Laboratories and pump builders join small vacuum lines with DN 16 KF flanges: forelines, gauge ports, vents and leak detectors. Each joint needs a centering ring between its two flanges, to line up the bores and seal the gap. The fitter sets the ring on one flange, brings up the other, closes a hinged clamp round both and tightens its wing nut by hand. Joints are opened often, so whatever wears must be replaceable with the fingers.

The flanges follow ISO 2861. Each has a 16 mm bore, a recess 17.2 mm across and 2.5 mm deep, and a flat front face 30 mm across. The clamp expects the faces to come to rest 3.9 mm apart. Recess edges are normally broken by 0.2 mm; a few flanges have them sharp. The gases are dry air, nitrogen, argon and helium.

This is a mid-priced catalogue item, bought by the box. The maker is a vacuum seal and fittings shop. It will pay for one dedicated mould or die for this size, and an operator may reload any piece by hand only once.

| Need | Target or limit |
|---|---|
| Yearly volume | 50,000 |
| Gas passage | full 16 mm, nothing across it |
| Offset between flange axes | 0.5 mm at most |
| Pressure inside, absolute | 10⁻⁷ mbar to 2.5 bar |
| Temperature, with bake-out | -15 to 150 °C |
| Helium leak rate | below 10⁻⁸ mbar l/s |
| Axial force to close the joint fully | 500 N at most |
| Over-tightened clamp | 2 kN without damage |
| Outside diameter, fitted and before clamping | within the 30 mm flanges |

# The design

## What the joint asks of a small ring

The ring has three jobs. It centres two recesses, it seals two flat faces, and it fixes the gap between them at 3.9 mm however hard the fitter turns the nut. The first and last need something stiff; the second needs something soft.

There are three load cases:

- **Clamping:** up to 500 N to close the joint, and 2 kN when someone overdoes it.
- **Vacuum:** the atmosphere pushes the seal inward with 0.1 MPa.
- **Pressure:** 2.5 bar absolute inside pushes the seal outward with 0.15 MPa.

## Rubber alone cannot hold the gap

A single moulded rubber gasket with lips would be the cheapest layout. Filling the face from 17.2 to 30 mm, it has 474 mm² of area, so an over-tightened clamp loads it to 2,000 / 474 = 4.2 MPa. That is more than half of a typical seal rubber's modulus of about 7 MPa. The gap would depend on the fitter's hand.

A loose O-ring fails in the same way, and nothing would centre the flanges or keep the O-ring out of the bore.

So there are two pieces: a metal carrier that centres and stops, and an O-ring round it that seals. The carrier is symmetric about its middle plane, so it fits either way up.

An outer support ring would hold the rubber against internal pressure. It is a third piece, and the squeezed O-ring leaves almost no room for it inside the flange rims. The friction figure below suggests that 2.5 bar does not need it.

## Choosing the cord from the 3.9 mm gap

The standard O-ring for this flange is 18 mm in the bore with a 5 mm cord. Stretched onto a seat 18.5 mm across, its bore grows by 2.8% and the cord thins to about 4.95 mm. At the stop it is squeezed by (4.95 - 3.9) / 4.95 = 21%.

- **A 4 mm cord** would be squeezed by at most 0.1 mm, which ordinary tolerances can use up.
- **A 6 mm cord** would be squeezed by about 35% and need over 1,000 N, twice what the clamp may ask.

The closing force for the 5 mm cord is estimated as 4.95 mm × 7 MPa × 0.127 (the stiffness factor at 21% squeeze) × 74 mm of length = about 320 N. That is 4.4 N per millimetre of cord.

With friction of 0.2 on two faces, the cord resists 1.8 N/mm of outward push. Internal pressure gives 0.15 MPa × 3.9 mm = 0.59 N/mm.

The compound is black FKM of about 75 Shore A. It suits the bake-out and the dry gases. Nitrile would be cheaper but ages quickly at 150 °C, and silicone lets too much helium through.

## A seat that keeps the O-ring without glue

On a plain cylinder the O-ring could roll off sideways during handling. The rib therefore has a hollow of 2.5 mm radius, matching the cord. Its root is 18.5 mm across and its rims 19.5 mm, so the rubber must stretch 8% to get over a rim, then settles back to 2.8%. Fingers can roll it off when it is worn.

The hollow is 3.0 mm wide at the rims. After the 0.1 mm edge breaks, a land 0.35 mm wide remains on each side, so no knife edge touches the rubber.

Fitted, the O-ring stands about 0.53 mm proud of each stop face. The flanges meet rubber first, with the lips already 1.5 mm inside the recesses, so the joint is centred before it is squeezed.

## Lips between a 16 mm bore and a 17.2 mm recess

The flange leaves little choice here. The bore stays at 16 mm to keep the passage full, and the lips are 17 mm outside to enter the recess with 0.1 mm all round. The wall is 0.5 mm.

The height of 8 mm gives two lips of 2.05 mm, which stay 0.45 mm clear of the recess floors. The clamp force therefore goes through the rib, not down the length of the thin lips.

## Where the clamp force goes

A 0.3 mm blend standing on the stop face would hold a centred sharp recess edge about 0.08 mm off it, and an off-centre one up to 0.3 mm off on one side. Hard clamping would then mark the blend. So the foot of each lip is sunk in a groove 0.5 mm wide and 0.25 mm deep, with 0.2 mm corners. Even off centre, a sharp recess edge lies at most 8.7 mm from the carrier's axis, and the flat face behind a broken one starts at 8.9 mm at most. The groove runs out to 9.0 mm, so both flanges land on the flat.

The flat part of each stop face runs from 18.0 to 19.3 mm diameter, which is 38 mm². At 2 kN it carries 53 MPa. Between the groove and the seat 0.8 mm of metal is left, or 47 mm² round the ring. It carries 42 MPa, with the load almost centred on it.

The weakest section is under the seat, where the wall is 1.25 mm and the area 68 mm². There the direct stress is 30 MPa. The load sits about 0.7 mm outside the middle of this wall, and bending can raise the peak to 30 × (1 + 6 × 0.7 / 1.25) = about 130 MPa. Aluminium 6061-T6 yields at roughly 250 MPa, and still at roughly 200 MPa during a 150 °C bake-out.

Vacuum adds little: 0.1 MPa × 3.9 mm × 14.9 mm = 5.8 N of hoop force, or at most 1.2 MPa in the rib.

Stainless steel would also do, but dry, harmless gases do not call for it and it is slower to cut. The aluminium stays bare, because a porous anodic layer would hold water and release it into the vacuum.

## Turning the carrier, moulding the O-ring

The one dedicated tool goes to the rubber. A die-cast carrier would need a second one, and its pores could trap gas.

The carrier is turned from drawn tube instead. One chucking cuts both lips, both stop faces, the seat and the bore, so they run true to each other. After parting off, the ring is held lightly on the rib's lands while the parted end is faced and its edges are broken. That is the single reloading allowed.

The groove at the foot of each lip is cut with a round-nosed tool 0.4 mm wide, which leaves the 0.2 mm corners. A hooked one reaches the face towards the chuck. Each stop face is skimmed last, so that no burr holds a flange off.

The O-rings are pressed from weighed preforms in a two-plate mould with eight cavities. The mould parts on the O-ring's equator, which keeps flash away from the crowns that seal. The O-ring is moulded at its free size, so it grips the seat, then tumbled to remove flash, post-cured and washed. Nothing is bought finished, but a stock 18 × 5 mm O-ring fits as a spare.

## Assembly

1. Degrease and dry the carrier, and check both pieces for burrs and cuts.
2. Stand the carrier on one lip.
3. Push the O-ring down a smooth cone, over the upper rim and into the seat.
4. Check that it is not twisted and stands equally proud on both sides.
5. Leak-test samples between flanges, then bag.

## Check against the brief

| Target | Verdict |
|---|---|
| 50,000 a year, one dedicated tool, one reloading | Tooling and reloading met: one mould, and one second set-up for the carrier. Output to be tested: at about 5 minutes a pressing, the eight cavities need some 520 hours a year, where a single one would need 4,200 |
| Full 16 mm passage | Met: at least 16 mm over the whole height |
| Axis offset, 0.5 mm | Met: 0.2 mm, or 0.3 mm with lips turned 0.1 mm small |
| 10⁻⁷ mbar to 2.5 bar | To be tested; friction is estimated at about three times the outward push |
| -15 to 150 °C | To be tested, above all the cold end, where FKM stiffens |
| Leak below 10⁻⁸ mbar l/s | To be tested |
| Closing force, 500 N | To be tested: about 320 N estimated, 450 N with a thick cord squeezed 25% |
| 2 kN over-tightening | Met by calculation: about 130 MPa at the worst section, against a yield of 250 MPa cold and roughly 200 MPa at 150 °C; recess edges, sharp or broken, lie over the groove |
| Within 30 mm before clamping | Met: 28.4 mm |
| Worn seal replaced by fingers | Met: no glue, 8% stretch |
| Mid-priced item | Not costed |

Three weak spots remain:

- **Thin lips.** A dropped carrier can dent its 0.5 mm lip, and is then scrap.
- **Squeezed width.** By volume, the clamped O-ring spreads to about 29.8 mm. At 150 °C the rubber has about 6% more volume and spreads to about 30.3 mm, slightly past the flange rims. This must be compared with the room inside the clamp before release.
- **Higher pressure.** Only tension and friction hold the O-ring outward, so higher pressures need a version with an outer ring.

design.py (build123d, millimetres) builds the pieces and their assembly, and ends with product, the parts list, where each made piece names the folder of its shop programs. Its other words: order: each copy with the way it comes from, and how far; part_of: the larger machine; yearly: how many are made in a year; spec: the ratings, loads, sizes and flows of such a product.

FILE: design.py
"""KF16 centering ring: a turned aluminium carrier with a compression-moulded FKM O-ring."""
from build123d import *


LIP_D = 17  # ISO 2861 KF16: enters the flange's recess, 17.2 x 2.5 deep
BORE_D = 16
HEIGHT = 8  # the lower lip is the same as the upper
RIB_T = 3.9  # ISO 2861 KF16: the metal stop between the flange faces
RIB_D = 19.5
GROOVE_D, GROOVE_DEPTH = 18, 0.25  # sinks the foot of each lip, out of reach of the recess's edge
ROOT_R = 0.2  # both corners of the groove, left by the tool's nose
EDGE_BREAK = 0.1  # on lips and rib
SEAT_D = 18.5  # root of the seat, stretches the O-ring's bore by 3%
SEAT_R = 2.5  # hollow that cradles the cord
ORING_BORE, CORD_D = 18, 5  # ISO 2861 KF16 O-ring, free size

ORING_D = ORING_BORE + 2 * CORD_D
SEAT_CENTRE_R = SEAT_D / 2 + SEAT_R
LIP_H = (HEIGHT - RIB_T) / 2


def make_carrier():
    """Sleeve with two equal lips and a hollowed rib; origin at its middle."""
    with BuildPart() as carrier:
        # Rib, sunk on both faces
        Cylinder(RIB_D / 2, RIB_T)
        with Locations((0, 0, RIB_T / 2), (0, 0, -RIB_T / 2)):
            Cylinder(GROOVE_D / 2, 2 * GROOVE_DEPTH, mode=Mode.SUBTRACT)
        # Sleeve, which leaves a groove round the foot of each lip
        Cylinder(LIP_D / 2, HEIGHT)
        steps = carrier.edges().filter_by(GeomType.CIRCLE).group_by(Axis.Z)
        fillet(steps[2] + steps[3], ROOT_R)  # the two groove floors
        # Gas passage
        Hole(BORE_D / 2)
        # Edges that meet a flange or the rubber
        circles = carrier.edges().filter_by(GeomType.CIRCLE)
        levels = circles.group_by(Axis.Z)
        rims = circles.group_by(SortBy.RADIUS)[-1]
        chamfer(levels[0] + levels[-1] + rims, EDGE_BREAK)
        # O-ring seat with a land at each rim
        Torus(SEAT_CENTRE_R, SEAT_R, mode=Mode.SUBTRACT)
    return carrier.part


def make_o_ring():
    """Seal, squeezed 21% when the flanges land on the rib; origin at its middle."""
    with BuildPart() as o_ring:
        # Free size as moulded, 0.25 a side into the seat, which stretches it to 28.4 across
        Torus((ORING_BORE + CORD_D) / 2, CORD_D / 2)
    return o_ring.part


if __name__ == "__main__":
    middle = Location((0, 0, HEIGHT / 2))
    assembly = Compound(children=[
        middle * make_carrier(),  # Carrier-1
        middle * make_o_ring(),  # O-ring-1
    ])

product = {
    "name": "KF16 centering ring",
    "yearly": 50000,
    "part_of": "vacuum line, clamped between two KF16 flanges",
    "pieces": {
        # Bare as turned: an anodic layer would hold water and outgas.
        "Carrier": {"folder": "carrier", "material": "aluminium 6061-T6", "finish": "aluminium"},
        # Vacuum compound, 75 Shore A; surface and flash to ISO 3601-3.
        "O-ring": {"folder": "o_ring", "material": "rubber FKM", "finish": "black rubber"},
    },
    # The O-ring stretches over one rim and stays in the seat by its own tension.
    "order": [
        {"put": ["Carrier-1"]},
        {"put": ["O-ring-1"], "from": [0, 0, 1], "travel": HEIGHT},
    ],
    "spec": {
        "mates": [
            ["Carrier-1", "KF16 ring", [0, 0, HEIGHT - LIP_H], [0, 0, 1]],
            ["Carrier-1", "KF16 ring", [0, 0, LIP_H], [0, 0, -1]],
        ],
        "vacuum": ["Carrier-1", "O-ring-1"],
        "wetted": ["Carrier-1", "O-ring-1"],
        "meets": ["air", "N2", "Ar", "He"],
        "flows": [{"of": "air", "in": [0, 0, HEIGHT - 1], "out": [0, 0, 1], "bore": BORE_D}],
        "mbar": 1e-7,
        "bar": 2.5,  # absolute, clamped between its flanges
        "bake_c": 150,
        "range_c": [-15, 150],
        "size": [ORING_D, ORING_D, HEIGHT],
        "grams": 3.8,
    },
}
